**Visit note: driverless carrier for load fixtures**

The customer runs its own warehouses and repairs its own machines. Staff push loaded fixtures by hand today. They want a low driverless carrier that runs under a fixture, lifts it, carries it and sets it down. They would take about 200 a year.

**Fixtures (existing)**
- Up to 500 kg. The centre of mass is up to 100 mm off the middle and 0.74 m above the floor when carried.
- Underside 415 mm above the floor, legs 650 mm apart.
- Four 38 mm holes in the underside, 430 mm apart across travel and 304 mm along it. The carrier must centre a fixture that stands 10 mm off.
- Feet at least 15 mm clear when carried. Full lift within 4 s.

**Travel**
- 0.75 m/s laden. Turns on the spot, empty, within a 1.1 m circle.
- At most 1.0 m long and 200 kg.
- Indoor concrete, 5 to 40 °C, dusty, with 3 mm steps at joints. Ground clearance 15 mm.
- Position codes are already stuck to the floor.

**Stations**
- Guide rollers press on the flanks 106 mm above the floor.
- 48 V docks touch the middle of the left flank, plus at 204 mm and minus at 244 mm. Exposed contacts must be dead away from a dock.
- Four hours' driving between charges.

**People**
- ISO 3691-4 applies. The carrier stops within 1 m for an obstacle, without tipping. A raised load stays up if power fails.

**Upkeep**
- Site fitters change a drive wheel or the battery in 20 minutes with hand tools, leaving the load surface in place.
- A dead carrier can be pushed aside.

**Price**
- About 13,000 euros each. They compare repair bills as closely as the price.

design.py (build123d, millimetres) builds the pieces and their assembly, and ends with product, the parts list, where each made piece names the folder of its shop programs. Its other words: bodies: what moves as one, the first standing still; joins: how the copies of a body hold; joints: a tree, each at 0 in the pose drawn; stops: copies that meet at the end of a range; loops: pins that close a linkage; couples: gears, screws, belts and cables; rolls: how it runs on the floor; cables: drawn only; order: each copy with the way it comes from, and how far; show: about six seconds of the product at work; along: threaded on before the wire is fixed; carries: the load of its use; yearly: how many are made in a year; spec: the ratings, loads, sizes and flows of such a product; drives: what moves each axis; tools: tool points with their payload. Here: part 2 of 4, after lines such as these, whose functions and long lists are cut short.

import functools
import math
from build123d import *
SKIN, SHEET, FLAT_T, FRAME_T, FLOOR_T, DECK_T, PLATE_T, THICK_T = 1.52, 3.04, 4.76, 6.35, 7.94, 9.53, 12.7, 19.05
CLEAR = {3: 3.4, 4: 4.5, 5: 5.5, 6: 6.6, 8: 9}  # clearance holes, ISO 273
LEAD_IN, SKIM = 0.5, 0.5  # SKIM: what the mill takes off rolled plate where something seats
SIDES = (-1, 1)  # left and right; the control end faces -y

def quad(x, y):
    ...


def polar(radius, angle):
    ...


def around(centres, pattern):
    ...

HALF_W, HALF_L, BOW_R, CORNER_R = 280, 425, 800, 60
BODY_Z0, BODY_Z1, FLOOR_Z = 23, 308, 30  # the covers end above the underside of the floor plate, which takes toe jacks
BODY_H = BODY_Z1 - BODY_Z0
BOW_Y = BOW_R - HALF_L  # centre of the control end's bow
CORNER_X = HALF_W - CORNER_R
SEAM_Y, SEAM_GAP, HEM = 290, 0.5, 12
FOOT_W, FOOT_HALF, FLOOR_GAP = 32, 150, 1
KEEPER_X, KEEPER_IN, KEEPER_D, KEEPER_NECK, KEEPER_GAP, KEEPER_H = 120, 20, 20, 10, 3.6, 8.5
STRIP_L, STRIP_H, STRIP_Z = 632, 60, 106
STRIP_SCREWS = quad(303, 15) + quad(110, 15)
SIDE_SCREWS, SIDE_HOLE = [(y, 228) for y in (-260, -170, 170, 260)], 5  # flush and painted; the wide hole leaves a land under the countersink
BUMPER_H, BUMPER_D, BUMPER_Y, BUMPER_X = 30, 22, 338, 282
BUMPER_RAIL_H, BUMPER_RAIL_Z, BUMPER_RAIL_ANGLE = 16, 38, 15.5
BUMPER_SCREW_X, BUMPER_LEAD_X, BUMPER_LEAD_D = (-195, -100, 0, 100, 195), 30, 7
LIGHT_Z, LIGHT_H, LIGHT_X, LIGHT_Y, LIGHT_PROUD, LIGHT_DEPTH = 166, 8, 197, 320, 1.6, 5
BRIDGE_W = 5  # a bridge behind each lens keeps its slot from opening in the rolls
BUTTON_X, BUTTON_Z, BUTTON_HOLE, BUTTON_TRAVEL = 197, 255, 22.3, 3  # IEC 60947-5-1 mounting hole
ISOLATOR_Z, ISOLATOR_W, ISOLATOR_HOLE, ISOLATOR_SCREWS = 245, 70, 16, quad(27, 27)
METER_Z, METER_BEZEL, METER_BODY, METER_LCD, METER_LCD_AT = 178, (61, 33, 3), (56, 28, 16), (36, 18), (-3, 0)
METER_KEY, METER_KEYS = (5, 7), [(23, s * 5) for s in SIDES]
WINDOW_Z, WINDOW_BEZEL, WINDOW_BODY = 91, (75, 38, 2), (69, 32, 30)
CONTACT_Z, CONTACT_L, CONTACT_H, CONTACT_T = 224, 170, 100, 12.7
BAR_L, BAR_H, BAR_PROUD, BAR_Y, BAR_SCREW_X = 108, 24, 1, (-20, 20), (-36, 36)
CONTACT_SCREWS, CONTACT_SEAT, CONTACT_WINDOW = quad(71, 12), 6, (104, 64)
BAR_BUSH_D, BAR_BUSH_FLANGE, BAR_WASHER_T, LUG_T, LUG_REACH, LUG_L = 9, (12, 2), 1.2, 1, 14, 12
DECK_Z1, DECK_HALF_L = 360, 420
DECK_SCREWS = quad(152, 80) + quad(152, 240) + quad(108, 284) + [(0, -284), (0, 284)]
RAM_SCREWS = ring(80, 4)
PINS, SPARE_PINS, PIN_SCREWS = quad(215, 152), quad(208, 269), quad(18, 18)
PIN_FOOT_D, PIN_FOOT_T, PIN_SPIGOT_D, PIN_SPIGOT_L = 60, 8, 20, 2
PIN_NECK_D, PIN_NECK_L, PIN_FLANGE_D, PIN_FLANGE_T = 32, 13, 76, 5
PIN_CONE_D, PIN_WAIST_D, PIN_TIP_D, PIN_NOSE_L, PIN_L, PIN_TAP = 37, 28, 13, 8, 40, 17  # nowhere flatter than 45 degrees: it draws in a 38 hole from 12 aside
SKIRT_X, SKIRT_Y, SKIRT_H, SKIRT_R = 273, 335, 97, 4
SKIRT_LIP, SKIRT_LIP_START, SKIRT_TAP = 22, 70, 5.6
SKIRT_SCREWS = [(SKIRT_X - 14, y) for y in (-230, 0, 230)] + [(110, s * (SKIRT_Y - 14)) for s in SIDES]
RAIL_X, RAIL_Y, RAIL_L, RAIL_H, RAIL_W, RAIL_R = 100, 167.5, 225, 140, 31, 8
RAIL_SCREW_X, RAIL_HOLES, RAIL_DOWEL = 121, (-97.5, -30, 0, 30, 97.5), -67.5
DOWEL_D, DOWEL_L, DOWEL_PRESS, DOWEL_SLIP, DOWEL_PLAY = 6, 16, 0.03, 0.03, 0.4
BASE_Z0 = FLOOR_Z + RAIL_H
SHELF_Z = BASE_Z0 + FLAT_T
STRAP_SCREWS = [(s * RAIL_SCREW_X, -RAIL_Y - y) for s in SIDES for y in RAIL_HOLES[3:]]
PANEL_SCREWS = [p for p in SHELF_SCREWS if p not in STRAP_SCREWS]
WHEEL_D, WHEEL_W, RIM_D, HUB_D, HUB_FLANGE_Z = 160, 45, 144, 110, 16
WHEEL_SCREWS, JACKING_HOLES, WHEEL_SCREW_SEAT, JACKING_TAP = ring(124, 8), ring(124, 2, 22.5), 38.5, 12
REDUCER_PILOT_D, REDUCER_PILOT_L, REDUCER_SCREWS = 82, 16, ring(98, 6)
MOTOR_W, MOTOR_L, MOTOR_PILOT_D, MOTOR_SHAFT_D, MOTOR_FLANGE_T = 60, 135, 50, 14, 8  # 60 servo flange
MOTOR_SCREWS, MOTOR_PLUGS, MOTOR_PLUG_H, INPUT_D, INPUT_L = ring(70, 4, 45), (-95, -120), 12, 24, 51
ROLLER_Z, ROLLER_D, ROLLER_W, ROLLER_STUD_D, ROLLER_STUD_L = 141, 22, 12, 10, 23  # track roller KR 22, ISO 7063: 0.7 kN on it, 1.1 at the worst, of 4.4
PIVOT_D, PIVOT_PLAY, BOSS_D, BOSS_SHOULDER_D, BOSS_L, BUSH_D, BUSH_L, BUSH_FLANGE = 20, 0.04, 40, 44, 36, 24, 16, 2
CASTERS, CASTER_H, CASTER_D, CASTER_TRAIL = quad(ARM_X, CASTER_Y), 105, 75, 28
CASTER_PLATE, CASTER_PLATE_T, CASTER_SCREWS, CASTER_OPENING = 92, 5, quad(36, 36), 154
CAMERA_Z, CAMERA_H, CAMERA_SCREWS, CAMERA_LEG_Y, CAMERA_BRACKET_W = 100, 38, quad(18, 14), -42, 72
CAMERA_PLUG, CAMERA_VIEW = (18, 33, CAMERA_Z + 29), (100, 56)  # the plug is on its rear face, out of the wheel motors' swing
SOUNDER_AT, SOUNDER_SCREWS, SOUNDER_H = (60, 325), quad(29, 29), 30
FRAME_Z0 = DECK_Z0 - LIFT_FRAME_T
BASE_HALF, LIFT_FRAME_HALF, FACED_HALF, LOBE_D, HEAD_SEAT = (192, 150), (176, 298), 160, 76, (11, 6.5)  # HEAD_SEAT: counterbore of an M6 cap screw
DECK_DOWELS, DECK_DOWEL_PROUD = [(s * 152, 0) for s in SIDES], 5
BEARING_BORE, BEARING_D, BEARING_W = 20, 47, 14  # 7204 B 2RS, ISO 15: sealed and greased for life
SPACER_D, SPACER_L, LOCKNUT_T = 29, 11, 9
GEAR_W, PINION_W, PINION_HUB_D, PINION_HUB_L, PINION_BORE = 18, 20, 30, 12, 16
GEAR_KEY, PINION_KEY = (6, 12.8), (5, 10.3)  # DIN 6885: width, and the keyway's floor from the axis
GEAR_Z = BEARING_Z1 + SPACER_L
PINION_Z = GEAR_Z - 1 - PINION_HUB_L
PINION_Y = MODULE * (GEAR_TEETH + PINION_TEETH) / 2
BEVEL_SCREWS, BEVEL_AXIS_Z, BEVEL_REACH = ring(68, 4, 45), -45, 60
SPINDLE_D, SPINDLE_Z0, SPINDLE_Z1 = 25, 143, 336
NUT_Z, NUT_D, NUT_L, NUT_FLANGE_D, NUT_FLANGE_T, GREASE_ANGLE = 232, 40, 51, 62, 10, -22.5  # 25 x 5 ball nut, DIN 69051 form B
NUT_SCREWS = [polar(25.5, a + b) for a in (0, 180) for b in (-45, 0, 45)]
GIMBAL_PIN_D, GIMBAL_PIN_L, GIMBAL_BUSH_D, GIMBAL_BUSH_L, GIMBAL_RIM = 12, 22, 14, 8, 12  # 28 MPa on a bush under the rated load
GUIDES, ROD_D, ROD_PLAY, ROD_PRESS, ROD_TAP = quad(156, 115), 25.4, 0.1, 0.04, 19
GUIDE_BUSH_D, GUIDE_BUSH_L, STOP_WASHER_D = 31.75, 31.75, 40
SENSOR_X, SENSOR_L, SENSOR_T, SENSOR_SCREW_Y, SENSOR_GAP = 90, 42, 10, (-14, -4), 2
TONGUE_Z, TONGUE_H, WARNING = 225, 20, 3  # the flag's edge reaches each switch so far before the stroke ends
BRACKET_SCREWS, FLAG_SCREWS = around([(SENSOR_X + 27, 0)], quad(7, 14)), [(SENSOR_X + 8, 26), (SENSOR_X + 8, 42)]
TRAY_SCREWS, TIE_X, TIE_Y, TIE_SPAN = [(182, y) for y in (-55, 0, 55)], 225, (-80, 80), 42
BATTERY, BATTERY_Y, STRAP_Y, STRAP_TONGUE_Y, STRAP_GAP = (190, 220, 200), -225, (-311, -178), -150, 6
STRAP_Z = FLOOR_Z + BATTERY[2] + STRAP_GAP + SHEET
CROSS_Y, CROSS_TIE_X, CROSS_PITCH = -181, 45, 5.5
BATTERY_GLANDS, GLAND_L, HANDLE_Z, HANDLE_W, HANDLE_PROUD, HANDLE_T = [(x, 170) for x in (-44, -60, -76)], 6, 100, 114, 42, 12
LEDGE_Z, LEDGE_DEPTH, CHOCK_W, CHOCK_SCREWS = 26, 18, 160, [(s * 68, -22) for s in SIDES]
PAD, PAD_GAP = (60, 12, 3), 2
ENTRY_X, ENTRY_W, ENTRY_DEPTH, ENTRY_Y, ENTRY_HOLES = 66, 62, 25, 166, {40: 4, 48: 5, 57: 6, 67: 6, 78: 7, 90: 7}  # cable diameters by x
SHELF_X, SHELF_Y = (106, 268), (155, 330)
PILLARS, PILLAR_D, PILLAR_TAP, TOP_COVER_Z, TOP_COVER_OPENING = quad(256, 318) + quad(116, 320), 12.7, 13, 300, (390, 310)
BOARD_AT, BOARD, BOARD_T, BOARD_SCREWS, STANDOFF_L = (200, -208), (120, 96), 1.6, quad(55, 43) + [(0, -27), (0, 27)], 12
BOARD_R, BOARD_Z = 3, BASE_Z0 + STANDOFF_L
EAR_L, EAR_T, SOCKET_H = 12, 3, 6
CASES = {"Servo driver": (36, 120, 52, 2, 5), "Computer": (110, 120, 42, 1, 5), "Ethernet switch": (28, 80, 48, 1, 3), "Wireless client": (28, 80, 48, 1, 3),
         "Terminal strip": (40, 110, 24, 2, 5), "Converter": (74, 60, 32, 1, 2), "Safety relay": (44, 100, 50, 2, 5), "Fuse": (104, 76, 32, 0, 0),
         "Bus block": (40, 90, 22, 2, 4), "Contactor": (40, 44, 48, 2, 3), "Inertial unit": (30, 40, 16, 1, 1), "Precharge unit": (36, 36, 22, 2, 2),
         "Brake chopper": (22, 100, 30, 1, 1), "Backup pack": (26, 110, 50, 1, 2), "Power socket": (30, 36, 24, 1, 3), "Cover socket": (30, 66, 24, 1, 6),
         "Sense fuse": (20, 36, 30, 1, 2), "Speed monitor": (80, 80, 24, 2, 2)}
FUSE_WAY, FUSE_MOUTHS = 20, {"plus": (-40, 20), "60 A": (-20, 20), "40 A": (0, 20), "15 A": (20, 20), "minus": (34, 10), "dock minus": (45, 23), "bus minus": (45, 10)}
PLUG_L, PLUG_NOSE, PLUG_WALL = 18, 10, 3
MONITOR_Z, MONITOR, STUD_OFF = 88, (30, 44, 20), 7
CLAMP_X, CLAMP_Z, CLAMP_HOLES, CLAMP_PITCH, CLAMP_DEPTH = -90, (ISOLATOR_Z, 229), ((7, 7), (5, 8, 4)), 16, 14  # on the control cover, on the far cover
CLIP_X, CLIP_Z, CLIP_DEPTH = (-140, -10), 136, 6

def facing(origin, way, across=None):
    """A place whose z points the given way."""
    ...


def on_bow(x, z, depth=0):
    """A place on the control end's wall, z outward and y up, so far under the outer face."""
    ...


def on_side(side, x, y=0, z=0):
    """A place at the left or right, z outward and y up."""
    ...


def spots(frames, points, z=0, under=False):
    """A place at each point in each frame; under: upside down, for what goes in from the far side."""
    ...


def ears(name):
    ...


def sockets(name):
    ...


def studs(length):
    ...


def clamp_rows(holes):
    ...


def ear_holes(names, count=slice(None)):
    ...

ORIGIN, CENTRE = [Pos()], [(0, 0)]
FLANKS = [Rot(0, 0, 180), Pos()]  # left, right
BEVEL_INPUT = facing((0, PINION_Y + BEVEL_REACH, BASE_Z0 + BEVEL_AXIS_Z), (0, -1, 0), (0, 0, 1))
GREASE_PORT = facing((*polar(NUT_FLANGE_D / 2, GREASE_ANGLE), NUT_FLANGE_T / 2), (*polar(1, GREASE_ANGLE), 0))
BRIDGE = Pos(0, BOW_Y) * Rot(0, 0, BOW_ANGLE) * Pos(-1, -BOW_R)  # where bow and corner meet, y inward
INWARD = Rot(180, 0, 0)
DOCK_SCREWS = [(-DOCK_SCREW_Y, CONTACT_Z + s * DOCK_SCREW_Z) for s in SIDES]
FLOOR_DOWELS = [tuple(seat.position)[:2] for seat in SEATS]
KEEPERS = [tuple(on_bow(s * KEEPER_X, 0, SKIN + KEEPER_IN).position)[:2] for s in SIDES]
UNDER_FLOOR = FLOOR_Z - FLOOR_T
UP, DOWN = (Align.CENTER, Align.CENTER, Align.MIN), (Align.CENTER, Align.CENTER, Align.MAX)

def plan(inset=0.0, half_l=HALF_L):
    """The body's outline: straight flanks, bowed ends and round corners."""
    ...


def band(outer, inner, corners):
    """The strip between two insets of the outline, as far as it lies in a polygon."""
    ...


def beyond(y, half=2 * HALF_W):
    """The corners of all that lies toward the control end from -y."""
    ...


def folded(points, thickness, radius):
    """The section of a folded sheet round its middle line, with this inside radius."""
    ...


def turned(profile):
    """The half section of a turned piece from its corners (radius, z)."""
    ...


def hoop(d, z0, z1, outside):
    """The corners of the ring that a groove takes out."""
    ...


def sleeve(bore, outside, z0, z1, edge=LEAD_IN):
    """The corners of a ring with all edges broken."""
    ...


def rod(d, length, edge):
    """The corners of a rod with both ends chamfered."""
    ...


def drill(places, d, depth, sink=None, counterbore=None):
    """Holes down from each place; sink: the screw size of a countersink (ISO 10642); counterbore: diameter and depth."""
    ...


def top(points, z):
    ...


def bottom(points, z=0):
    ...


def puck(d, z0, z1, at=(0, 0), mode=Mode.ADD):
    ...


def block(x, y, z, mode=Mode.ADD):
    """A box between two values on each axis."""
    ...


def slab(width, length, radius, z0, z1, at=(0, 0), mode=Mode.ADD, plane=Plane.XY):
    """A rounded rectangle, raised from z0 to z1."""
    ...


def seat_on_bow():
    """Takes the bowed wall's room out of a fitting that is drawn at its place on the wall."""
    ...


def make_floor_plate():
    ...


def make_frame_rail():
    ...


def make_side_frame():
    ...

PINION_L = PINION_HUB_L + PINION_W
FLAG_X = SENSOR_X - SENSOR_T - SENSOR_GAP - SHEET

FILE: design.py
def make_sensor_flag():
    with BuildPart() as part:
        low = TONGUE_Z - FRAME_Z0
        extrude(Plane.XZ.offset(-4) * folded([(SHEET / 2, low), (SHEET / 2, -SHEET / 2), (33, -SHEET / 2)], SHEET, SHEET), amount=-46)
        block((0, 33), (4, 18), (-14, 0), Mode.SUBTRACT)
        block((0, SHEET), (4, 28), (low + TONGUE_H, -14), Mode.SUBTRACT)  # only the tongue passes the switches
        drill(top(around([(-FLAG_X, 0)], FLAG_SCREWS), 0), CLEAR[5], SHEET)
    return part.part


# ================================================================ deck
def make_deck():
    with BuildPart() as part:
        extrude(plan(0, DECK_HALF_L), amount=DECK_T)
        drill(top(DECK_SCREWS + RAM_SCREWS, DECK_T), CLEAR[6], DECK_T, sink=6)
        drill(top(around(PINS + SPARE_PINS, PIN_SCREWS), DECK_T), CLEAR[5], DECK_T)
        drill(spots(FLANKS, SKIRT_SCREWS, under=True), 4, SKIRT_TAP)
        drill(spots(FLANKS, SKIRT_SCREWS, under=True), 3.3, SKIRT_TAP + 1.2)
        drill(bottom(DECK_DOWELS), DOWEL_D + DOWEL_PLAY, DECK_DOWEL_PROUD + 0.5)
    return part.part


PIN_FOOT = [(CLEAR[8] / 2, 0), *sleeve(0, PIN_FOOT_D, 0, PIN_FOOT_T)[1:5], (PIN_SPIGOT_D / 2 + LEAD_IN, PIN_FOOT_T), (PIN_SPIGOT_D / 2, PIN_FOOT_T - LEAD_IN),
            (PIN_SPIGOT_D / 2, PIN_FOOT_T - PIN_SPIGOT_L), (CLEAR[8] / 2, PIN_FOOT_T - PIN_SPIGOT_L)]


def make_pin_foot():
    with BuildPart() as part:
        revolve(turned(PIN_FOOT), Axis.Z)
        drill(bottom(CENTRE), CLEAR[8], PIN_FOOT_T, sink=8)
        drill(top(PIN_SCREWS, PIN_FOOT_T), 5, PIN_FOOT_T)
    return part.part


PIN_SPIGOT_R, PIN_SEAT = PIN_SPIGOT_D / 2 - 0.15, PIN_NECK_L + PIN_FLANGE_T
LOCATING_PIN = [(0, 0.2 - PIN_SPIGOT_L), (PIN_SPIGOT_R - LEAD_IN, 0.2 - PIN_SPIGOT_L), (PIN_SPIGOT_R, 0.2 + LEAD_IN - PIN_SPIGOT_L), (PIN_SPIGOT_R, 0), (PIN_NECK_D / 2, 0),
                (PIN_NECK_D / 2, PIN_NECK_L - 2), (PIN_NECK_D / 2 + 2, PIN_NECK_L), (PIN_FLANGE_D / 2 - 1, PIN_NECK_L), (PIN_FLANGE_D / 2, PIN_NECK_L + 1),
                (PIN_FLANGE_D / 2, PIN_SEAT - 1), (PIN_FLANGE_D / 2 - 1, PIN_SEAT), (PIN_CONE_D / 2, PIN_SEAT), (PIN_CONE_D / 2 - 0.5, PIN_SEAT + 5),
                (PIN_WAIST_D / 2, PIN_L - PIN_NOSE_L), (PIN_TIP_D / 2, PIN_L), (0, PIN_L)]


def make_locating_pin():
    with BuildPart() as part:
        revolve(turned(LOCATING_PIN), Axis.Z)
        drill(bottom(CENTRE, LOCATING_PIN[0][1]), 8, PIN_TAP)
        drill(bottom(CENTRE, LOCATING_PIN[0][1]), 6.8, PIN_TAP + 4)
    return part.part


def make_skirt():
    """One half: a flank and half of each end. It hangs inside the covers and still laps them with the deck raised."""
    with BuildPart() as part:
        x, y, bend = SKIRT_X - SKIN / 2, SKIRT_Y - SKIN / 2, 2 * SKIN
        extrude(Plane.XY.offset(-bend) * folded([(SEAM_GAP, -y), (x, -y), (x, y), (SEAM_GAP, y)], SKIN, SKIRT_R), amount=bend - SKIRT_H)
        lip = lambda wall: folded([(wall, -3 * bend), (wall, -SKIN / 2), (wall - math.copysign(SKIRT_LIP, wall), -SKIN / 2)], SKIN, SKIN)
        extrude(Plane.XZ * lip(x), amount=SKIRT_Y - SKIRT_LIP_START, both=True)
        reliefs = [((SKIRT_X - SKIN, SKIRT_X), (s * (SKIRT_Y - SKIRT_LIP_START), s * (SKIRT_Y - SKIRT_LIP_START + bend))) for s in SIDES]
        for s in SIDES:
            extrude(Plane.YZ.offset(SEAM_GAP) * lip(s * y), amount=SKIRT_X - SKIRT_LIP_START - SEAM_GAP)
            reliefs.append(((SKIRT_X - SKIRT_LIP_START, SKIRT_X - SKIRT_LIP_START + bend), (s * (SKIRT_Y - SKIN), s * SKIRT_Y)))
        for across, along in reliefs:
            block(across, along, (-bend - SKIN, 0), Mode.SUBTRACT)
        drill(top(SKIRT_SCREWS, 0), CLEAR[4], SKIN)
    return part.part


# ================================================================ covers
def side_panel(contact):
    """Drawn with x along the vehicle, y up from its lower edge, and its outer face on z = 0."""
    with BuildPart() as part:
        with BuildSketch(Plane.YZ):  # the hem along its top
            with Locations((BODY_H - 1.5 * SKIN, -1.5 * SKIN)):
                Circle(1.5 * SKIN)
                Circle(0.5 * SKIN, mode=Mode.SUBTRACT)
                Rectangle(2 * SKIN, 4 * SKIN, align=(Align.MAX, Align.CENTER), mode=Mode.SUBTRACT)
                with Locations((0, SKIN)):
                    Rectangle(BODY_H - 1.5 * SKIN, SKIN, align=(Align.MAX, Align.CENTER))
                with Locations((0, -SKIN)):
                    Rectangle(HEM, SKIN, align=(Align.MAX, Align.CENTER))
        extrude(amount=SEAM_Y - SEAM_GAP, both=True)
        drill(top(around([(0, STRIP_Z - BODY_Z0)], [p for p in STRIP_SCREWS if abs(p[0]) < SEAM_Y]), 0), CLEAR[5], SKIN)
        drill(top(around([(0, -BODY_Z0)], SIDE_SCREWS), 0), SIDE_HOLE, SKIN, sink=3)
        if contact:
            drill(top(around([(0, CONTACT_Z - BODY_Z0)], CONTACT_SCREWS) + around([(0, -BODY_Z0)], DOCK_SCREWS), 0), CLEAR[5], SKIN)
            slab(*CONTACT_WINDOW, 8, -SKIN, 0, at=(0, CONTACT_Z - BODY_Z0), mode=Mode.SUBTRACT)
    return part.part


def make_left_panel():
    return side_panel(contact=True)


def make_right_panel():
    return side_panel(contact=False)


def light_band(outer, inner, more=0.0):
    """The run of a light round the right corner of the control end, longer by so much at each end."""
    far, near = on_bow(LIGHT_X - more, 0, -BUMPER_D).position, on_bow(LIGHT_X - more, 0, BUMPER_D).position
    return band(outer, inner, [(far.X, far.Y), (2 * HALF_W, -2 * HALF_L), (2 * HALF_W, more - LIGHT_Y), (CORNER_X, more - LIGHT_Y), (near.X, near.Y)])


def end_cover(controls):
    """Drawn at the control end, z up from its lower edge."""
    wall = lambda x, z: on_bow(x, z - BODY_Z0, -SKIN)
    with BuildPart() as part:
        extrude(band(0, SKIN, beyond(SEAM_Y)), amount=BODY_H)
        with BuildSketch(mode=Mode.PRIVATE) as slot:
            add(light_band(-SKIN, 2 * SKIN, 0.4))
            with Locations(BRIDGE):
                Rectangle(BRIDGE_W, 8 * SKIN, mode=Mode.SUBTRACT)
        for flip in (0, 180):
            extrude(Pos(0, 0, LIGHT_Z - BODY_Z0) * Rot(0, flip, 0) * slot.sketch, amount=LIGHT_H / 2 + 0.25, both=True, mode=Mode.SUBTRACT)
        drill([on_side(s, HALF_W, y, STRIP_Z - BODY_Z0 + z) for s in SIDES for y, z in STRIP_SCREWS if y < -SEAM_Y], CLEAR[5] + 1, SKIN)
        drill([wall(x, BUMPER_RAIL_Z) for x in BUMPER_SCREW_X], CLEAR[3] + 0.6, 3 * SKIN)
        drill([wall(BUMPER_LEAD_X, BUMPER_RAIL_Z)], BUMPER_LEAD_D, 3 * SKIN)
        for z, (width, height, _) in [(WINDOW_Z, WINDOW_BODY)] + controls * [(METER_Z, METER_BODY)]:
            slab(width + 0.4, height + 0.4, 1, -4 * SKIN, 0, mode=Mode.SUBTRACT, plane=Plane(wall(0, z)))
        drill([wall(s * BUTTON_X, BUTTON_Z) for s in SIDES], BUTTON_HOLE, 3 * SKIN)
        if controls:
            drill([wall(0, ISOLATOR_Z)], ISOLATOR_HOLE, 3 * SKIN)
            drill(spots([wall(0, ISOLATOR_Z)], ISOLATOR_SCREWS), CLEAR[4], 3 * SKIN)
        else:
            drill([wall(0, ISOLATOR_Z), wall(0, METER_Z)], BUTTON_HOLE, 3 * SKIN)
    return part.part


def make_control_cover():
    return end_cover(controls=True)


def make_far_cover():
    return end_cover(controls=False)  # its sensor window, and the holes for stop button, brake release, antenna and charging inlet


CAP_Y = SKIRT_Y + 3


def make_cover_cap():
    with BuildPart() as part:
        extrude(band(SKIN, None, beyond(CAP_Y)), amount=SKIN)
    return part.part


def make_cover_foot():
    """Its slots slide under the keepers, so that a cover comes off once the rub strips are loosened."""
    with BuildPart() as part:
        with BuildSketch():
            add(band(SKIN, SKIN + FOOT_W, beyond(SEAM_Y, FOOT_HALF)))
            with Locations(*KEEPERS):
                half = KEEPER_NECK / 2 + 0.6
                Circle(half, mode=Mode.SUBTRACT)
                Polygon((-half, 0), (half, 0), (half, 6), (half + 6, 20), (-half - 6, 20), (-half, 6), align=None, mode=Mode.SUBTRACT)
        extrude(amount=SHEET)
    return part.part


KEEPER = [(CLEAR[5] / 2, 0), (KEEPER_NECK / 2, 0), (KEEPER_NECK / 2, KEEPER_GAP), (KEEPER_D / 2 - 1.5, KEEPER_GAP), (KEEPER_D / 2, KEEPER_GAP + 1),
          (KEEPER_D / 2, KEEPER_H - LEAD_IN), (KEEPER_D / 2 - LEAD_IN, KEEPER_H), (CLEAR[5] / 2, KEEPER_H)]


def make_cover_keeper():
    with BuildPart() as part:
        revolve(turned(KEEPER), Axis.Z)
    return part.part


def bumper_rail_band(more=0.0):
    reach = [polar(2 * BOW_R, s * (BUMPER_RAIL_ANGLE + more) - 90) for s in SIDES]
    return band(-SHEET, 0, [(0, BOW_Y), *around([(0, BOW_Y)], reach)]).faces().sort_by(Axis.Y)[0]


def make_bumper_rail():
    with BuildPart() as part:
        extrude(bumper_rail_band(), amount=BUMPER_RAIL_H / 2, both=True)
        drill([on_bow(x, 0, -2 * SHEET) for x in BUMPER_SCREW_X], 3, 3 * SHEET)
        drill([on_bow(BUMPER_LEAD_X, 0, -2 * SHEET)], BUMPER_LEAD_D, 3 * SHEET)
    return part.part


def make_light_lens():
    with BuildPart() as part:
        with BuildSketch():
            add(light_band(-LIGHT_PROUD, LIGHT_DEPTH))
            with Locations(BRIDGE):
                half = BRIDGE_W / 2 + 0.5
                Polygon((-half, -0.05), (half, -0.05), (half, LIGHT_DEPTH + 1), (-half - LIGHT_DEPTH, LIGHT_DEPTH + 1), align=None, mode=Mode.SUBTRACT)
        extrude(amount=LIGHT_H / 2, both=True)
    return part.part


def make_rub_strip():
    """Takes the guide rollers of the stations."""
    with BuildPart() as part:
        slab(STRIP_L, STRIP_H, 2, 0, FLAT_T)
        drill(top(STRIP_SCREWS, FLAT_T), CLEAR[5], FLAT_T, sink=5)
    return part.part


BAR_Z, BAR_SCREW_L = CONTACT_T + BAR_PROUD - FLAT_T, 25
BAR_SCREWS = [(x, y) for y in BAR_Y for x in BAR_SCREW_X]
BAR_R = 6


def make_contact_block():
    with BuildPart() as part:
        slab(CONTACT_L, CONTACT_H, 4, 0, CONTACT_T)
        for y in BAR_Y:
            slab(BAR_L + 0.6, BAR_H + 0.6, BAR_R, BAR_Z, CONTACT_T, at=(0, y), mode=Mode.SUBTRACT)
        drill(top(CONTACT_SCREWS, CONTACT_T), CLEAR[5], CONTACT_T, counterbore=(9.5, CONTACT_T - CONTACT_SEAT))
        drill(top(BAR_SCREWS, BAR_Z), BAR_BUSH_D, BAR_Z)
    return part.part


def make_contact_bar():
    with BuildPart() as part:
        slab(BAR_L, BAR_H, BAR_R, 0, FLAT_T)
        drill(top([(x, 0) for x in BAR_SCREW_X], FLAT_T), CLEAR[5], FLAT_T, sink=5)
    return part.part


BAR_BUSH = [(CLEAR[5] / 2, -BAR_BUSH_FLANGE[1]), (BAR_BUSH_FLANGE[0] / 2, -BAR_BUSH_FLANGE[1]), (BAR_BUSH_FLANGE[0] / 2, 0), (BAR_BUSH_D / 2 - 0.05, 0),
            (BAR_BUSH_D / 2 - 0.05, BAR_Z - 0.3), (BAR_BUSH_D / 2 - 0.35, BAR_Z), (CLEAR[5] / 2, BAR_Z)]
LUGS = [Pos(BAR_SCREW_X[0], y, -BAR_BUSH_FLANGE[1]) * Rot(0, 0, turn) * INWARD for y, turn in zip(BAR_Y, (0, -90))]  # the upper one points down, away from the skirt
BAR_WASHERS = [Pos(x, y, -BAR_BUSH_FLANGE[1] - LUG_T * (x == BAR_SCREW_X[0])) * INWARD for x, y in BAR_SCREWS]


def make_bar_bush():
    """Reaches through the block to the bar's back: screw, bar, bush, lug, spring washer and nut clamp metal on metal."""
    with BuildPart() as part:
        revolve(turned(BAR_BUSH), Axis.Z)
    return part.part


def make_top_cover():
    """One half; it comes out sideways from under the lift frame. It is closed over the electrics, and warm air leaves by the opening round the lift."""
    with BuildPart() as part:
        x = SHELF_X[1] - SKIN / 2
        extrude(Plane.XZ * folded([(SEAM_GAP, SKIN / 2), (x, SKIN / 2), (x, -12)], SKIN, SKIN), amount=SHELF_Y[1], both=True)
        slab(*TOP_COVER_OPENING, 25, 0, SKIN, mode=Mode.SUBTRACT)
        drill(top([(x, y) for x, y in PILLARS if x > 0], SKIN), CLEAR[5], SKIN)
    return part.part


PILLAR_L = TOP_COVER_Z - SHELF_Z
PILLAR = rod(PILLAR_D, PILLAR_L, LEAD_IN)


def make_cover_pillar():
    with BuildPart() as part:
        revolve(turned(PILLAR), Axis.Z)
        for end in (top(CENTRE, PILLAR_L), bottom(CENTRE)):
            drill(end, 5, PILLAR_TAP)
            drill(end, 4.2, PILLAR_TAP + 3)
    return part.part


# ================================================================ panels and board
def panel(x, y, tapped, standoffs=(), notches=()):
    inside = lambda points: [p for p in points if min(x) < p[0] < max(x) and min(y) < p[1] < max(y)]
    with BuildPart() as part:
        slab(abs(x[1] - x[0]), abs(y[1] - y[0]), 6, 0, FLAT_T, at=(sum(x) / 2, sum(y) / 2))
        for at in notches:
            slab(ENTRY_W, 2 * ENTRY_DEPTH, 10, 0, FLAT_T, at=at, mode=Mode.SUBTRACT)
        drill(top(inside(PANEL_SCREWS + STRAP_SCREWS), FLAT_T), CLEAR[6], FLAT_T)
        drill(top(inside(PILLARS), FLAT_T), CLEAR[5], FLAT_T)
        drill(top(inside(ear_holes(tapped)), FLAT_T), 4, FLAT_T)
        if standoffs:
            drill(top(standoffs, FLAT_T), 4.2, FLAT_T)
    return part.part


POWER_UNITS, SIGNAL_UNITS = ["Sense fuse", "Contactor", "Bus block", "Precharge unit", "Power socket"], ["Safety relay", "Cover socket"]
DRIVE_UNITS = ["Bus block", "Servo driver", "Computer", "Ethernet switch", "Wireless client", "Terminal strip", "Brake chopper", "Backup pack", "Cover socket"]


def make_power_panel():
    return panel([-x for x in SHELF_X], [-y for y in SHELF_Y], POWER_UNITS)


def make_signal_panel():
    return panel(SHELF_X, [-y for y in SHELF_Y], SIGNAL_UNITS, standoffs=around([BOARD_AT], BOARD_SCREWS))


def make_driver_panel():
    return panel((-SHELF_X[1], SHELF_X[1]), SHELF_Y, DRIVE_UNITS, notches=[(s * ENTRY_X, SHELF_Y[0]) for s in SIDES])


def make_cable_tray():
    with BuildPart() as part:
        extrude(Plane.XZ * folded([(174, SKIN / 2), (258, SKIN / 2), (258, 16)], SKIN, SKIN), amount=140, both=True)
        for s in SIDES:  # clear of the guide sleeves
            block((174, 194), (s * 68, s * 140), (0, SKIN), Mode.SUBTRACT)
        for at in [(TIE_X + s * TIE_SPAN / 2, y) for s in SIDES for y in TIE_Y]:  # for cable ties
            slab(3, 8, 1, 0, SKIN, at=at, mode=Mode.SUBTRACT)
        drill(top(TRAY_SCREWS, SKIN), CLEAR[5], SKIN)
    return part.part


STRAP_H, STRAP_UNITS = STRAP_Z - SHELF_Z, ["Fuse", "Speed monitor"]

def make_battery_strap():
    """The battery slides through it with room all round. It carries the main fuses and the speed monitor, and the leads between the two front panels cross on its tongue."""
    with BuildPart() as part:
        leg = BATTERY[0] / 2 + STRAP_GAP + SHEET / 2
        half = [(RAIL_SCREW_X + 10, SHEET / 2), (leg, SHEET / 2), (leg, STRAP_H - SHEET / 2)]
        extrude(Plane.XZ.offset(-STRAP_Y[1]) * folded([(-x, z) for x, z in half] + half[::-1], SHEET, SHEET), amount=STRAP_Y[1] - STRAP_Y[0])
        for s in SIDES:  # the feet stop short of the sockets
            block((s * (leg - SHEET), s * HALF_W), (STRAP_Y[0], STRAP_Y[0] + 12), (0, 4 * SHEET), Mode.SUBTRACT)
        slab(2 * (leg - 4 * SHEET), 2 * (STRAP_TONGUE_Y - STRAP_Y[1]), 6, STRAP_H - SHEET, STRAP_H, at=(0, STRAP_Y[1]))
        for at in around([(0, CROSS_Y)], quad(CROSS_TIE_X, TIE_SPAN / 2)):  # for cable ties
            slab(8, 3.2, 1, STRAP_H - SHEET, STRAP_H, at=at, mode=Mode.SUBTRACT)
        drill(top(STRAP_SCREWS, SHEET), CLEAR[6], SHEET)
        drill(top(ear_holes(STRAP_UNITS), STRAP_H), 4, SHEET)
    return part.part


def make_battery_chock():
    """One hooks over the ledge at each end of the battery. With the front one off, the battery is free, and 70 N draw it out by its handle."""
    with BuildPart() as part:
        lip = LEDGE_Z + PAD_GAP + SHEET / 2
        extrude(Plane.YZ * folded([(-34, SHEET / 2), (-SHEET / 2, SHEET / 2), (-SHEET / 2, lip), (LEDGE_DEPTH - 2, lip)], SHEET, SHEET), amount=CHOCK_W / 2, both=True)
        drill(top(CHOCK_SCREWS, SHEET), CLEAR[6] + 1.4, SHEET)
    return part.part


def make_io_board():
    with BuildPart() as part:
        slab(*BOARD, BOARD_R, 0, BOARD_T)
        drill(top(BOARD_SCREWS, BOARD_T), 3.2, BOARD_T)
    return part.part


# ================================================================ bought: drives
def make_motor():
    """Stator, brake and encoder in their case; the flange's face on z = 0."""
    with BuildPart() as part:
        slab(MOTOR_W, MOTOR_W, 6, -MOTOR_FLANGE_T, 0)
        slab(MOTOR_W - 2, MOTOR_W - 2, 4, -MOTOR_L + 30, -MOTOR_FLANGE_T)
        slab(MOTOR_W, MOTOR_W, 8, -MOTOR_L, -MOTOR_L + 30)
        for at in quad(MOTOR_W / 2, MOTOR_W / 2):  # the way to the flange screws
            slab(21, 21, 5, -MOTOR_L, -MOTOR_FLANGE_T, at=at, mode=Mode.SUBTRACT)
        puck(MOTOR_PILOT_D - 0.03, 0, 3)
        for z in MOTOR_PLUGS:
            block((-12, 12), (MOTOR_W / 2 - 1, MOTOR_W / 2 + MOTOR_PLUG_H), (z - 8, z + 8))
        puck(MOTOR_SHAFT_D + 0.06, -100, 3, mode=Mode.SUBTRACT)
        puck(33, -75.1, -19.9, mode=Mode.SUBTRACT)
        drill(top(MOTOR_SCREWS, 0), CLEAR[5], MOTOR_FLANGE_T)
    return part.part


def make_motor_rotor():
    with BuildPart() as part:
        puck(MOTOR_SHAFT_D, -98, 30)
        chamfer(part.edges().filter_by(GeomType.CIRCLE), LEAD_IN)
        puck(32, -75, -20)
        block((0, 9), (-2.5, 2.5), (8, 28))
    return part.part


def make_gear_input():
    """The keyed input shaft of a reducer, drawn from the motor's flange."""
    with BuildPart() as part:
        puck(INPUT_D, 6, 6 + INPUT_L)
        puck(INPUT_D + 6, 10, 16)
        puck(MOTOR_SHAFT_D + 0.02, 6, 32, mode=Mode.SUBTRACT)
        block((0, 9.3), (-2.51, 2.51), (6, 32), Mode.SUBTRACT)
    return part.part


def motor_seat(frame):
    """A motor's pilot and screw holes, and the room for the input shaft."""
    inward = [frame * Rot(180, 0, 0)]
    drill(inward, INPUT_D + 0.06, 7 + INPUT_L, counterbore=(MOTOR_PILOT_D, 4))
    drill(spots(inward, CENTRE, -9.9), INPUT_D + 7, 6.2)
    drill(spots(inward, MOTOR_SCREWS), 5, 12)


def make_hub_reducer():
    """The standing half; the face that bears on the rocker is z = 0."""
    with BuildPart() as part:
        puck(REDUCER_PILOT_D - 0.04, -REDUCER_PILOT_L, 0)
        chamfer(part.edges().sort_by(Axis.Z)[0], 1)
        puck(HUB_D, 0, 8)
        puck(60, 8, 40)
        puck(80, 20, 34)
        motor_seat(Pos(0, 0, -REDUCER_PILOT_L))
        drill(bottom(REDUCER_SCREWS), 6, 8)
    return part.part


def make_wheel_hub():
    """The turning half of the reducer, with its own bearings."""
    with BuildPart() as part:
        puck(HUB_D - 0.04, HUB_FLANGE_Z, HUB_FLANGE_Z + WHEEL_W - 2)
        chamfer(part.edges().sort_by(Axis.Z)[-1], 1)
        puck(136, 8.5, HUB_FLANGE_Z)
        puck(60.06, 8.5, 42, mode=Mode.SUBTRACT)
        puck(80.06, 19.95, 34.05, mode=Mode.SUBTRACT)
        drill(top(WHEEL_SCREWS, HUB_FLANGE_Z), 5, HUB_FLANGE_Z - 8.5)
    return part.part


BEVEL_FRAME = Pos(0, -PINION_Y, -BASE_Z0) * BEVEL_INPUT


def make_bevel_gearbox():
    with BuildPart() as part:
        slab(66, 66, 4, BEVEL_AXIS_Z - 33, 0)
        slab(62, 62, 5, -BEVEL_REACH, -33, at=(0, BEVEL_AXIS_Z), plane=Plane.XZ)
        puck(MOTOR_PILOT_D - 0.04, 0, 5)
        motor_seat(BEVEL_FRAME)
        puck(20.06, BEVEL_AXIS_Z + 12, 5, mode=Mode.SUBTRACT)
        puck(45, BEVEL_AXIS_Z + 6, -19.9, mode=Mode.SUBTRACT)
        drill(top(BEVEL_SCREWS, 0), 5, 10)
    return part.part


def make_bevel_output():
    with BuildPart() as part:
        shoulder = PINION_Z - BASE_Z0
        puck(PINION_BORE - 0.02, shoulder, shoulder + PINION_L)
        chamfer(part.edges().sort_by(Axis.Z)[-1], LEAD_IN)
        puck(20, -20, shoulder)
        puck(44, BEVEL_AXIS_Z + INPUT_D / 2 + 0.3, -20)  # crown wheel
        block((0, PINION_KEY[1] - 0.3), (0.02 - PINION_KEY[0] / 2, PINION_KEY[0] / 2 - 0.02), (shoulder + 3, shoulder + PINION_L - 3))
    return part.part


KEY_L, KEY_X = GEAR_W - 2, BEARING_BORE / 2 - 3.5


def make_ball_screw():
    """Its end is machined for gear, bearings and locknut; z as in the vehicle, from its lower end."""
    with BuildPart() as part:
        shoulder = GEAR_Z + GEAR_W - SPINDLE_Z0
        puck(BEARING_BORE, 0, shoulder)
        chamfer(part.edges().sort_by(Axis.Z)[0], 1)
        puck(SPINDLE_D, shoulder, SPINDLE_Z1 - SPINDLE_Z0)
        slab(GEAR_KEY[0], KEY_L, 2.9, KEY_X, SPINDLE_D, at=(0, shoulder - GEAR_W / 2), mode=Mode.SUBTRACT, plane=Plane.YZ)
    return part.part


def make_gear_key():
    with BuildPart() as part:
        slab(GEAR_KEY[0], KEY_L, 2.9, KEY_X, KEY_X + GEAR_KEY[0], plane=Plane.YZ)
    return part.part


def make_ball_nut():
    with BuildPart() as part:
        puck(NUT_FLANGE_D, 0, NUT_FLANGE_T)
        block((-NUT_FLANGE_D, NUT_FLANGE_D), (-24, 24), (0, NUT_FLANGE_T), Mode.INTERSECT)
        puck(NUT_D - 0.04, NUT_FLANGE_T, NUT_L)
        drill(top(CENTRE, NUT_L), SPINDLE_D + 0.06, NUT_L)
        drill(top(NUT_SCREWS, NUT_FLANGE_T), CLEAR[6], NUT_FLANGE_T)
        drill([GREASE_PORT], 2.5, NUT_FLANGE_D / 2, counterbore=(6, 8))
    return part.part


def make_grease_nipple():
    """DIN 71412 A. With the right panel off and the deck 30 up, a grease gun reaches it straight over the side frame."""
    with BuildPart() as part:
        with BuildSketch():
            RegularPolygon(3.5, 6, major_radius=False)
        extrude(amount=3)
        revolve(turned([(0, -5.5), (3, -5.5), (3, 3), (2.4, 4.5), (2.4, 5.5), (3.25, 7.5), (2.2, 10), (0, 10)]), Axis.Z)
    return part.part


def make_gimbal_bush():
    with BuildPart() as part:
        revolve(turned(sleeve(GIMBAL_PIN_D + 0.04, GIMBAL_BUSH_D + 0.05, 0, GIMBAL_BUSH_L, 0.3)), Axis.Z)
    return part.part


def make_bearing_ring(outer):
    """One ring of a 7204; the row of balls is drawn with the inner one, the two seals with the outer."""
    with BuildPart() as part:
        revolve(turned(sleeve(37.5, BEARING_D, 0, BEARING_W) if outer else sleeve(BEARING_BORE, 30, 0, BEARING_W)), Axis.Z)
        with Locations((0, 0, BEARING_W / 2)):
            Torus(16.8, 4 + 0.03 * outer, mode=Mode.SUBTRACT if outer else Mode.ADD)
        for z in (0.6, BEARING_W - 1.8) * outer:
            revolve(turned(hoop(30.06, z, z + 1.2, 40)), Axis.Z)
    return part.part


def make_locknut():
    with BuildPart() as part:
        revolve(turned(sleeve(BEARING_BORE, 32, 0, LOCKNUT_T)), Axis.Z)
        with PolarLocations(16, 4):
            Box(4, 4, LOCKNUT_T, align=UP, mode=Mode.SUBTRACT)
    return part.part


def make_guide_bush():
    with BuildPart() as part:
        revolve(turned(sleeve(ROD_D + ROD_PLAY, GUIDE_BUSH_D + 0.05, 0, GUIDE_BUSH_L)), Axis.Z)
    return part.part


def make_pivot_bush():
    with BuildPart() as part:
        r, R = PIVOT_D / 2, (BUSH_D + 0.05) / 2  # s7 in a reamed H7 bore
        revolve(turned([(r, -BUSH_L), (R - LEAD_IN, -BUSH_L), (R, LEAD_IN - BUSH_L), (R, 0), (15, 0), (15, BUSH_FLANGE), (r + LEAD_IN, BUSH_FLANGE), (r, BUSH_FLANGE - LEAD_IN)]), Axis.Z)
    return part.part


def make_roller_stud():
    """The shoulder that bears on the cheek is z = 0."""
    with BuildPart() as part:
        puck(ROLLER_STUD_D, -ROLLER_STUD_L, 0)
        chamfer(part.edges().sort_by(Axis.Z)[0], LEAD_IN)
        puck(17, 0, ROLLER_W + 1.2)
        revolve(turned(hoop(14, 0.55, ROLLER_W + 0.65, ROLLER_D)), Axis.Z, mode=Mode.SUBTRACT)
        hex_socket(5, ROLLER_W + 1.2, 4)
    return part.part


def make_roller_ring():
    with BuildPart() as part:
        revolve(turned(sleeve(14.06, ROLLER_D, 0.6, ROLLER_W + 0.6, 0.3)), Axis.Z)
    return part.part


def make_caster_plate():
    with BuildPart() as part:
        slab(CASTER_PLATE, CASTER_PLATE, 8, -CASTER_PLATE_T, 0)
        puck(66, -15, -CASTER_PLATE_T)
        puck(20.06, -15, -9, mode=Mode.SUBTRACT)
        puck(44.06, -10.05, -4, mode=Mode.SUBTRACT)
        drill(top(CASTER_SCREWS, 0), CLEAR[8], CASTER_PLATE_T)
    return part.part


AXLE_Z = CASTER_D / 2 - CASTER_H


def make_caster_fork():
    with BuildPart() as part:
        puck(64, -23, -15.05)
        puck(20, -15.05, -10)
        puck(44, -10, -4.05)
        with BuildSketch(Plane.YZ):
            Polygon((-26, -23), (CASTER_TRAIL - 13, AXLE_Z - 6), (CASTER_TRAIL + 14, AXLE_Z + 2), (30, -23), align=None)
            with Locations((CASTER_TRAIL, AXLE_Z)):
                Circle(15)
                Circle(6.03, mode=Mode.SUBTRACT)
        extrude(amount=6, both=True)
    return part.part


def make_caster_wheels():
    with BuildPart() as part:
        for z in (-27, 6.2):
            puck(CASTER_D, z, z + 20.8)
        fillet(part.edges().filter_by(GeomType.CIRCLE), 4)
        puck(12, -7, 7)
        for z in (-27, 24):
            revolve(turned([(10, z), (27, z), (27, z + 3), (10, z + 3)]), Axis.Z, mode=Mode.SUBTRACT)
    return part.part


def make_hoisting_eye():
    with BuildPart() as part:
        puck(8, -13, 0)
        puck(20, 0, 6)
        with Locations((0, 0, 18)):
            Torus(14, 4, rotation=(0, 90, 0))
    return part.part


# ================================================================ bought: controls and sensors
def make_bumper():
    """A safety edge: a foot round its rail and a soft nose, cut off flush with the flanks."""
    with BuildPart() as part:
        extrude(Plane.XY.offset(3) * plan(-BUMPER_D), amount=BUMPER_H - 6)
        fillet(part.edges().filter_by(Axis.Z, reverse=True), 10)
        extrude(plan(-8), amount=BUMPER_H)
        extrude(plan(0), amount=BUMPER_H, mode=Mode.SUBTRACT)
        block((-BUMPER_X, BUMPER_X), (-2 * HALF_L, -BUMPER_Y), (0, BUMPER_H), Mode.INTERSECT)
        extrude(Pos(0, 0, BUMPER_RAIL_Z - BODY_Z0) * bumper_rail_band(0.05), amount=BUMPER_RAIL_H / 2 + 0.1, both=True, mode=Mode.SUBTRACT)
        drill([on_bow(x, BUMPER_RAIL_Z - BODY_Z0, -SHEET - 3) for x in BUMPER_SCREW_X], 6, 4)
    return part.part


LED_T = 3


def make_led_strip():
    with BuildPart() as part:
        extrude(light_band(LIGHT_DEPTH, LIGHT_DEPTH + LED_T, -2), amount=LIGHT_H / 2, both=True)
    return part.part


LEGEND_T, BUTTON_L = 1.5, 36


def make_button_body(front):
    """A 22 mm operator with its contacts; it bears on the legend plate at z = 0."""
    with BuildPart() as part:
        puck(29, 0, front)
        chamfer(part.edges().sort_by(Axis.Z)[-1], 1)
        puck(22, -16, 0)
        puck(20, -BUTTON_L, -16)
        puck(21.06, front - 4 - BUTTON_TRAVEL, front, mode=Mode.SUBTRACT)
    return part.part


def make_stop_head():
    with BuildPart() as part:
        puck(38, 17, 29)
        fillet(part.edges().sort_by(Axis.Z)[-1], 8)
        puck(21, 10, 17)
    return part.part


def make_reset_cap():
    with BuildPart() as part:
        puck(21, 6, 11)
        fillet(part.edges().sort_by(Axis.Z)[-1], 1.5)
    return part.part


def make_release_knob():
    """The lock's barrel, flush in its bezel, with the key out."""
    with BuildPart() as part:
        puck(21, 3.05, 10)
        slab(2.2, 8, 0.5, 4, 10, mode=Mode.SUBTRACT)
    return part.part


ANTENNA_L, INLET_L = 14, 28


def make_antenna():
    """A low plastic dome outside the steel, on a hollow stud."""
    with BuildPart() as part:
        puck(50, 0, 16)
        fillet(part.edges().sort_by(Axis.Z)[-1], 8)
        puck(22, -ANTENNA_L, 0)
    return part.part


def make_charging_inlet():  # with its screw cap on
    with BuildPart() as part:
        puck(28, 3, 16)
        chamfer(part.edges().sort_by(Axis.Z)[-1], 1.5)
        puck(32, 0, 3)
        puck(22, -14, 0)
        puck(18, -INLET_L, -14)
    return part.part


def make_stop_disc():
    with BuildPart() as part:
        puck(60, 0, LEGEND_T)
        drill(top(CENTRE, LEGEND_T), BUTTON_HOLE, LEGEND_T)
    return part.part


def make_reset_legend():
    with BuildPart() as part:
        slab(36, 48, 2, 0, LEGEND_T, at=(0, 9))
        drill(top(CENTRE, LEGEND_T), BUTTON_HOLE, LEGEND_T)
    return part.part


def make_button_nut():
    with BuildPart() as part:
        with BuildSketch():
            RegularPolygon(13, 6, major_radius=False)
            Circle(11, mode=Mode.SUBTRACT)
        extrude(amount=4)
    return part.part


ISOLATOR_T, ISOLATOR_DEPTH, ISOLATOR_POLES = 3, 34, [(-27, s * 8, -23) for s in SIDES]


def make_isolator_plate():
    with BuildPart() as part:
        slab(ISOLATOR_W, ISOLATOR_W, 6, -1, ISOLATOR_T)
        seat_on_bow()
        drill(top(CENTRE, ISOLATOR_T), 12, 2 * ISOLATOR_T)
        drill(top(ISOLATOR_SCREWS, ISOLATOR_T), CLEAR[4], 2 * ISOLATOR_T)
    return part.part


def make_isolator_knob():
    with BuildPart() as part:
        revolve(turned([(0, -12), (5.97, -12), (5.97, ISOLATOR_T + 0.05), (32, ISOLATOR_T + 0.05), (31, 11), (28, 11), (26, 6), (0, 6)]), Axis.Z)
        slab(50, 13, 5, 6, 17, plane=Plane.XY.rotated((0, 0, 40)))
    return part.part


def make_isolator_body():
    with BuildPart() as part:
        slab(ISOLATOR_W - 4, ISOLATOR_W - 4, 6, -12, -SKIN)
        seat_on_bow()
        slab(54, 46, 6, -ISOLATOR_DEPTH, -12)
        drill(top(CENTRE, 0), 12, 13)
        drill(top(ISOLATOR_SCREWS, 0), 4, 12)
    return part.part


def snap_in_case(bezel, body):
    """A bezel on the bowed wall, and a case behind it with a sprung barb at its top and bottom."""
    slab(*bezel[:2], 2, -1, bezel[2])
    seat_on_bow()
    slab(*body[:2], 1, -body[2], 0)
    for s in SIDES:
        edge = s * body[1] / 2
        with BuildSketch(Plane.YZ) as barb:
            Polygon((edge, -SKIN - 0.05), (edge + s * 0.7, -SKIN - 0.05), (edge, -SKIN - 5), align=None)
        extrude(barb.sketch, amount=5, both=True)
        block((-6, 6), (edge - s * 1.2, edge - s * 2.6), (-12, -0.5), Mode.SUBTRACT)


def meter_key(at, mode):
    """A key, and the rim that keeps it behind the bezel."""
    slab(*METER_KEY, 1.5, METER_BEZEL[2] - 1, METER_BEZEL[2] + 0.5, at=at, mode=mode)
    slab(METER_KEY[0] + 2, METER_KEY[1] + 2, 1.5, METER_BEZEL[2] - 2, METER_BEZEL[2] - 1, at=at, mode=mode)


def make_meter():
    with BuildPart() as part:
        snap_in_case(METER_BEZEL, METER_BODY)
        slab(*METER_LCD, 1, METER_BEZEL[2] - 1.5, METER_BEZEL[2], at=METER_LCD_AT, mode=Mode.SUBTRACT)
        slab(METER_LCD[0] + 3, METER_LCD[1] + 3, 1, METER_BEZEL[2] - 2, METER_BEZEL[2] - 1, at=METER_LCD_AT, mode=Mode.SUBTRACT)
        for at in METER_KEYS:
            meter_key(at, Mode.SUBTRACT)
    return part.part


def make_meter_display():
    with BuildPart() as part:
        slab(METER_LCD[0] + 3, METER_LCD[1] + 3, 1, METER_BEZEL[2] - 2, METER_BEZEL[2] - 1, at=METER_LCD_AT)
    return part.part


def make_meter_key():
    with BuildPart() as part:
        meter_key((0, 0), Mode.ADD)
    return part.part


def make_obstacle_sensor():
    with BuildPart() as part:
        snap_in_case(WINDOW_BEZEL, WINDOW_BODY)
        slab(WINDOW_BODY[0] - 4, WINDOW_BODY[1] - 4, 2, WINDOW_BEZEL[2] - 0.6, WINDOW_BEZEL[2], mode=Mode.SUBTRACT)
    return part.part


def make_limit_switch():
    with BuildPart() as part:
        slab(SENSOR_L, 18, 2, 0, SENSOR_T)
        drill(top([(-y, 0) for y in SENSOR_SCREW_Y], SENSOR_T), CLEAR[3], SENSOR_T)
    return part.part


def make_camera():
    with BuildPart() as part:
        slab(50, 50, 5, 8, CAMERA_H)
        revolve(turned([(0, 0), (8, 0), (8, 6), (17, 6), (19, 1), (25, 1), (25, 8), (0, 8)]), Axis.Z)  # lens and ring light
        slab(2 * CAMERA_PLUG[0], 18, 2, CAMERA_PLUG[2] - CAMERA_Z - 7, CAMERA_PLUG[2] - CAMERA_Z + 7, at=(0, CAMERA_PLUG[1]))
        drill(top(CAMERA_SCREWS, CAMERA_H), 4, 8)
    return part.part


def make_sounder():
    with BuildPart() as part:
        slab(70, 70, 8, 0, EAR_T)
        revolve(turned([(0, EAR_T), (31, EAR_T), (20, 18), (20, SOUNDER_H), (0, SOUNDER_H)]), Axis.Z)
        puck(50, 0, 5, mode=Mode.SUBTRACT)
        drill(top(SOUNDER_SCREWS, EAR_T), CLEAR[4], EAR_T)
    return part.part


def make_battery():
    """Its handle and the glands of its lead are on the end behind the control cover, below the skirt."""
    with BuildPart() as part:
        width, length, height = BATTERY
        slab(width, length, 8, 0, height)
        chamfer(part.edges().group_by(Axis.Z)[0] + part.edges().group_by(Axis.Z)[-1], 3)
        for s in SIDES:  # grips, and the ledges for the chocks, each with a lead-in
            slab(90, 24, 8, height - 20, height, at=(0, s * 85), mode=Mode.SUBTRACT)
            with BuildSketch(Plane.YZ) as ledge:
                corners = [(0, LEDGE_Z - 3), (4, LEDGE_Z), (LEDGE_DEPTH, LEDGE_Z), (LEDGE_DEPTH, LEDGE_Z + 10), (0, LEDGE_Z + 10)]
                Polygon(*[(s * (length / 2 - depth), z) for depth, z in corners], align=None)
            extrude(ledge.sketch, amount=CHOCK_W / 2 + 1, both=True, mode=Mode.SUBTRACT)
        with BuildSketch(Plane.XY.offset(HANDLE_Z)) as handle:
            with Locations((0, -length / 2)):
                RectangleRounded(HANDLE_W, 2 * HANDLE_PROUD, 18)
                RectangleRounded(HANDLE_W - 2 * HANDLE_T, 2 * (HANDLE_PROUD - HANDLE_T), 6, mode=Mode.SUBTRACT)
        extrude(handle.sketch, amount=10, both=True)
        with Locations(*[facing((x, -length / 2, z), (0, -1, 0)) for x, z in BATTERY_GLANDS]):
            Cylinder(6.5, GLAND_L, align=UP)
    return part.part


def make_battery_pad():  # under a chock's lip, drawn as thick as it is sold; the ledge squeezes it by a third
    with BuildPart() as part:
        Box(*PAD, align=DOWN)
    return part.part


def make_cable_entry():
    """A slit rubber block that lines a notch of the driver panel and grips each cable; drawn about the panel's middle plane."""
    with BuildPart() as part:
        half = FLAT_T / 2
        slab(ENTRY_W, 2 * ENTRY_DEPTH, 10, -half, half)
        for z in (-half - 3, half):
            slab(ENTRY_W + 5, 2 * ENTRY_DEPTH + 5, 12, z, z + 3)
        block((-ENTRY_W, ENTRY_W), (BASE_HALF[1] + 0.3 - SHELF_Y[0], 2 * ENTRY_DEPTH), (-10, 10), Mode.INTERSECT)
        for x, d in ENTRY_HOLES.items():
            drill(top([(x - ENTRY_X, ENTRY_Y - SHELF_Y[0])], half + 3), d, FLAT_T + 6)
    return part.part


def make_lead_grommet():
    with BuildPart() as part:
        puck(BUMPER_LEAD_D + 0.3, 0, SKIN + SHEET)
        puck(9.5, -1.5, 0)
        drill(top(CENTRE, SKIN + SHEET), 4, 10)
    return part.part


def make_cable_tie(high):
    """Closed through two slots of the tray and drawn down on its cables."""
    with BuildPart() as part:
        band_t = 1.3
        slab(TIE_SPAN + band_t, high + 2 * band_t, 1.6, -2.4, 2.4, at=(0, high / 2), plane=Plane.XZ)
        slab(TIE_SPAN - band_t, high, 0.3, -2.4, 2.4, at=(0, high / 2), mode=Mode.SUBTRACT, plane=Plane.XZ)
        block((10, 17), (-3.5, 3.5), (high, high + 5))
    return part.part


def make_case(name, fins=0, mouth=False):
    """A cased unit with an ear at each end and its sockets on top; mouth: a plug goes into its side."""
    width, length, height, across, along = CASES[name]
    with BuildPart() as part:
        slab(width, length, 3, 0, height)
        slab(min(width - 6, 40), length + 2 * EAR_L, 3, 0, EAR_T)
        for at in sockets(name):
            slab(14, min(length / along - 4, 16), 2, height, height + SOCKET_H, at=at)
        for x in [s * (width / 2 - 4 - 7 * k) for s in SIDES for k in range(fins)]:
            block((x - 1.5, x + 1.5), (-length / 2, length / 2), (height - 8, height), Mode.SUBTRACT)
        drill(top(ears(name), EAR_T), CLEAR[4], EAR_T)
        if mouth:
            plug_nose(name, 0, Mode.SUBTRACT)
            plug_catch(name, Mode.ADD)
    return part.part


def make_fuse():
    """The holder with its lid on, which has a hump over each of the three fuses."""
    width, length, height, *_ = CASES["Fuse"]
    with BuildPart() as part:
        slab(width, length, 3, 0, height - 3)
        slab(40, length + 2 * EAR_L, 3, 0, EAR_T)
        for way in (-1, 0, 1):
            slab(FUSE_WAY - 4, 48, 3, height - 3, height, at=(way * FUSE_WAY, 0))
        drill([facing((x, length / 2, z), (0, 1, 0)) for x, z in FUSE_MOUTHS.values()], 9, 4)
        drill(top(ears("Fuse"), EAR_T), CLEAR[4], EAR_T)
    return part.part


def plug_nose(name, play, mode):
    """A trapezium, so that it goes in one way only."""
    width, length, height, *_ = CASES[name]
    half, low, high = length / 2 - PLUG_WALL - play, PLUG_WALL + play, height - PLUG_WALL - play
    with BuildSketch(Plane.YZ.offset(-width / 2)) as nose:
        Polygon((3 - half, low), (half - 3, low), (half, high), (-half, high), align=None)
    extrude(nose.sketch, amount=PLUG_NOSE - 5 * play, mode=mode)


def plug_catch(name, mode):
    """The ramp on a socket that the latch rides up and drops behind."""
    width, _, height, *_ = CASES[name]
    with BuildSketch(Plane.XZ) as ramp:
        Polygon((0.5 - width / 2, height), (4 - width / 2, height), (4 - width / 2, height + 0.7), align=None)
    extrude(ramp.sketch, amount=4, both=True, mode=mode)


def make_plug(name):
    """Drawn in its socket, with the thumb latch on top."""
    width, length, height, *_ = CASES[name]
    with BuildPart() as part:
        slab(PLUG_L, length, 2, 1, height, at=(-(width + PLUG_L) / 2, 0))
        plug_nose(name, 0.1, Mode.ADD)
        block((2 - width / 2 - PLUG_L, 6 - width / 2), (-6, 6), (height, height + 1.8))
        block((5 - width / 2 - PLUG_L, -width / 2), (-7, 7), (height - 1.5, height), Mode.SUBTRACT)
        plug_catch(name, Mode.SUBTRACT)
    return part.part


def wall_ears(length):
    """The strip by which a fitting sits on its two studs; drawn on the inner face of the wall."""
    slab(12, length + 4 * STUD_OFF - 2, 3, -EAR_T, -0.02)
    drill(top(studs(length), 0), 6, EAR_T)


def make_wall_box(size, ports):
    """A box inside an end cover, with its ports on both sides: the hub that gathers the cover's leads into one trunk, or the monitor of its safety edge."""
    width, length, depth = size
    with BuildPart() as part:
        slab(width, length, 3, -depth, -0.15)
        wall_ears(length)
        for y in ports:
            slab(width + 2 * SOCKET_H, 13, 2, 3 - depth, -4, at=(0, y))
    return part.part


def make_cable_clamp(holes):
    """Grips the leads that leave an end cover, high above the casters."""
    with BuildPart() as part:
        slab(14, CLAMP_PITCH * len(holes), 2, -CLAMP_DEPTH - 8, -0.05)
        wall_ears(CLAMP_PITCH * len(holes))
        for y, d in zip(clamp_rows(holes), holes):
            drill([facing((7, y, -CLAMP_DEPTH), (1, 0, 0))], d, 14)
    return part.part


def make_lead_clip():
    """Holds two leads against the inner face of the wall."""
    with BuildPart() as part:
        slab(12, 24, 2, -2, -0.02)
        block((-4, 4), (-7, 7), (-CLIP_DEPTH - 4, -2))
        block((-4, 4), (-5, 5), (-CLIP_DEPTH - 2.4, 2.4 - CLIP_DEPTH), Mode.SUBTRACT)
    return part.part


def make_bar_lug():
    with BuildPart() as part:
        with BuildSketch():
            with Locations((LUG_REACH / 2, 0)):
                SlotCenterToCenter(LUG_REACH, 10)
            Circle(2.65, mode=Mode.SUBTRACT)
        extrude(amount=LUG_T)
        puck(7.5, LUG_T, LUG_L, at=(LUG_REACH, 0))
    return part.part


# ================================================================ bought: fasteners
KEY_SIZE = {3: 2.5, 4: 3, 5: 4, 6: 5, 8: 6}


def hex_socket(across, z, depth):
    with BuildSketch(Plane.XY.offset(z)) as sketch:
        RegularPolygon(across / 2, 6, major_radius=False)
    extrude(sketch.sketch, amount=-depth, mode=Mode.SUBTRACT)


def shank(d, length):
    return [(0, -length), (0.4 * d, -length), (d / 2, 0.1 * d - length)]


@functools.cache
def make_cap_screw(d, length):
    r = {3: 5.5, 4: 7, 5: 8.5, 6: 10, 8: 13}[d] / 2
    with BuildPart() as part:
        revolve(turned(shank(d, length) + [(d / 2, 0), (r, 0), (r, 0.9 * d), (0.9 * r, d), (0, d)]), Axis.Z)
        hex_socket(KEY_SIZE[d], d, 0.55 * d)
    return part.part


@functools.cache
def make_button_screw(d, length):
    r, high = 0.95 * d, 0.55 * d
    with BuildPart() as part:
        revolve(turned(shank(d, length) + [(d / 2, 0), (r, 0), (r, 0.15 * high), (0.9 * r, 0.4 * high), (0.42 * r, high), (0, high)]), Axis.Z)
        hex_socket({3: 2, 4: 2.5, 5: 3, 6: 4}[d], high, 0.6 * high)
    return part.part


@functools.cache
def make_sunk_screw(d, length):
    with BuildPart() as part:
        revolve(turned(shank(d, length) + [(d / 2, -0.62 * d), (1.12 * d, 0), (0, 0)]), Axis.Z)
        hex_socket({3: 2, 4: 2.5, 5: 3, 6: 4, 8: 5}[d], 0, 0.44 * d)
    return part.part


@functools.cache
def make_set_screw(d, length):
    with BuildPart() as part:
        revolve(turned(shank(d, length) + [(d / 2, 0), (0, 0)]), Axis.Z)
        hex_socket(d / 2, 0, 0.6 * d)
    return part.part


def make_nut(d):
    across, high = {4: (7, 3.2), 5: (8, 4.7), 10: (16, 8.4)}[d]
    with BuildPart() as part:
        with BuildSketch():
            RegularPolygon(across / 2, 6, major_radius=False)
            Circle(d / 2, mode=Mode.SUBTRACT)
        extrude(amount=high)
    return part.part


def make_spring_washer():
    """Drawn pressed flat."""
    with BuildPart() as part:
        puck(11, 0, BAR_WASHER_T)
        drill(top(CENTRE, BAR_WASHER_T), 5.3, BAR_WASHER_T)
    return part.part


def make_weld_stud():
    with BuildPart() as part:
        puck(4, 0, 10)
        chamfer(part.edges().sort_by(Axis.Z)[-1], 0.4)
        puck(5.5, 0, 0.8)
    return part.part


def make_pin(d, length, bore=0):
    """A dowel or, with a bore, a clinch standoff."""
    with BuildPart() as part:
        puck(d, 0, length)
        if bore:
            drill(top(CENTRE, length), bore, length)
        else:
            chamfer(part.edges().sort_by(Axis.Z)[-1], 0.1 * d)
    return part.part


def placed(piece, places):
    return [place * piece for place in places]


if __name__ == "__main__":
    assembly = Compound(children=[
        Pos(0, 0, UNDER_FLOOR) * make_floor_plate(),  # Floor plate-1
        *placed(make_pin(DOWEL_D, DOWEL_L), top(FLOOR_DOWELS, UNDER_FLOOR)),  # Floor dowel
        *placed(make_frame_rail(), [flank * Pos(RAIL_X, s * RAIL_Y, FLOOR_Z) for flank in FLANKS for s in SIDES]),  # Frame rail
        *placed(make_side_frame(), [on_side(s, HALF_W - SKIN - FRAME_T, 0, FLOOR_Z) for s in SIDES]),  # Side frame
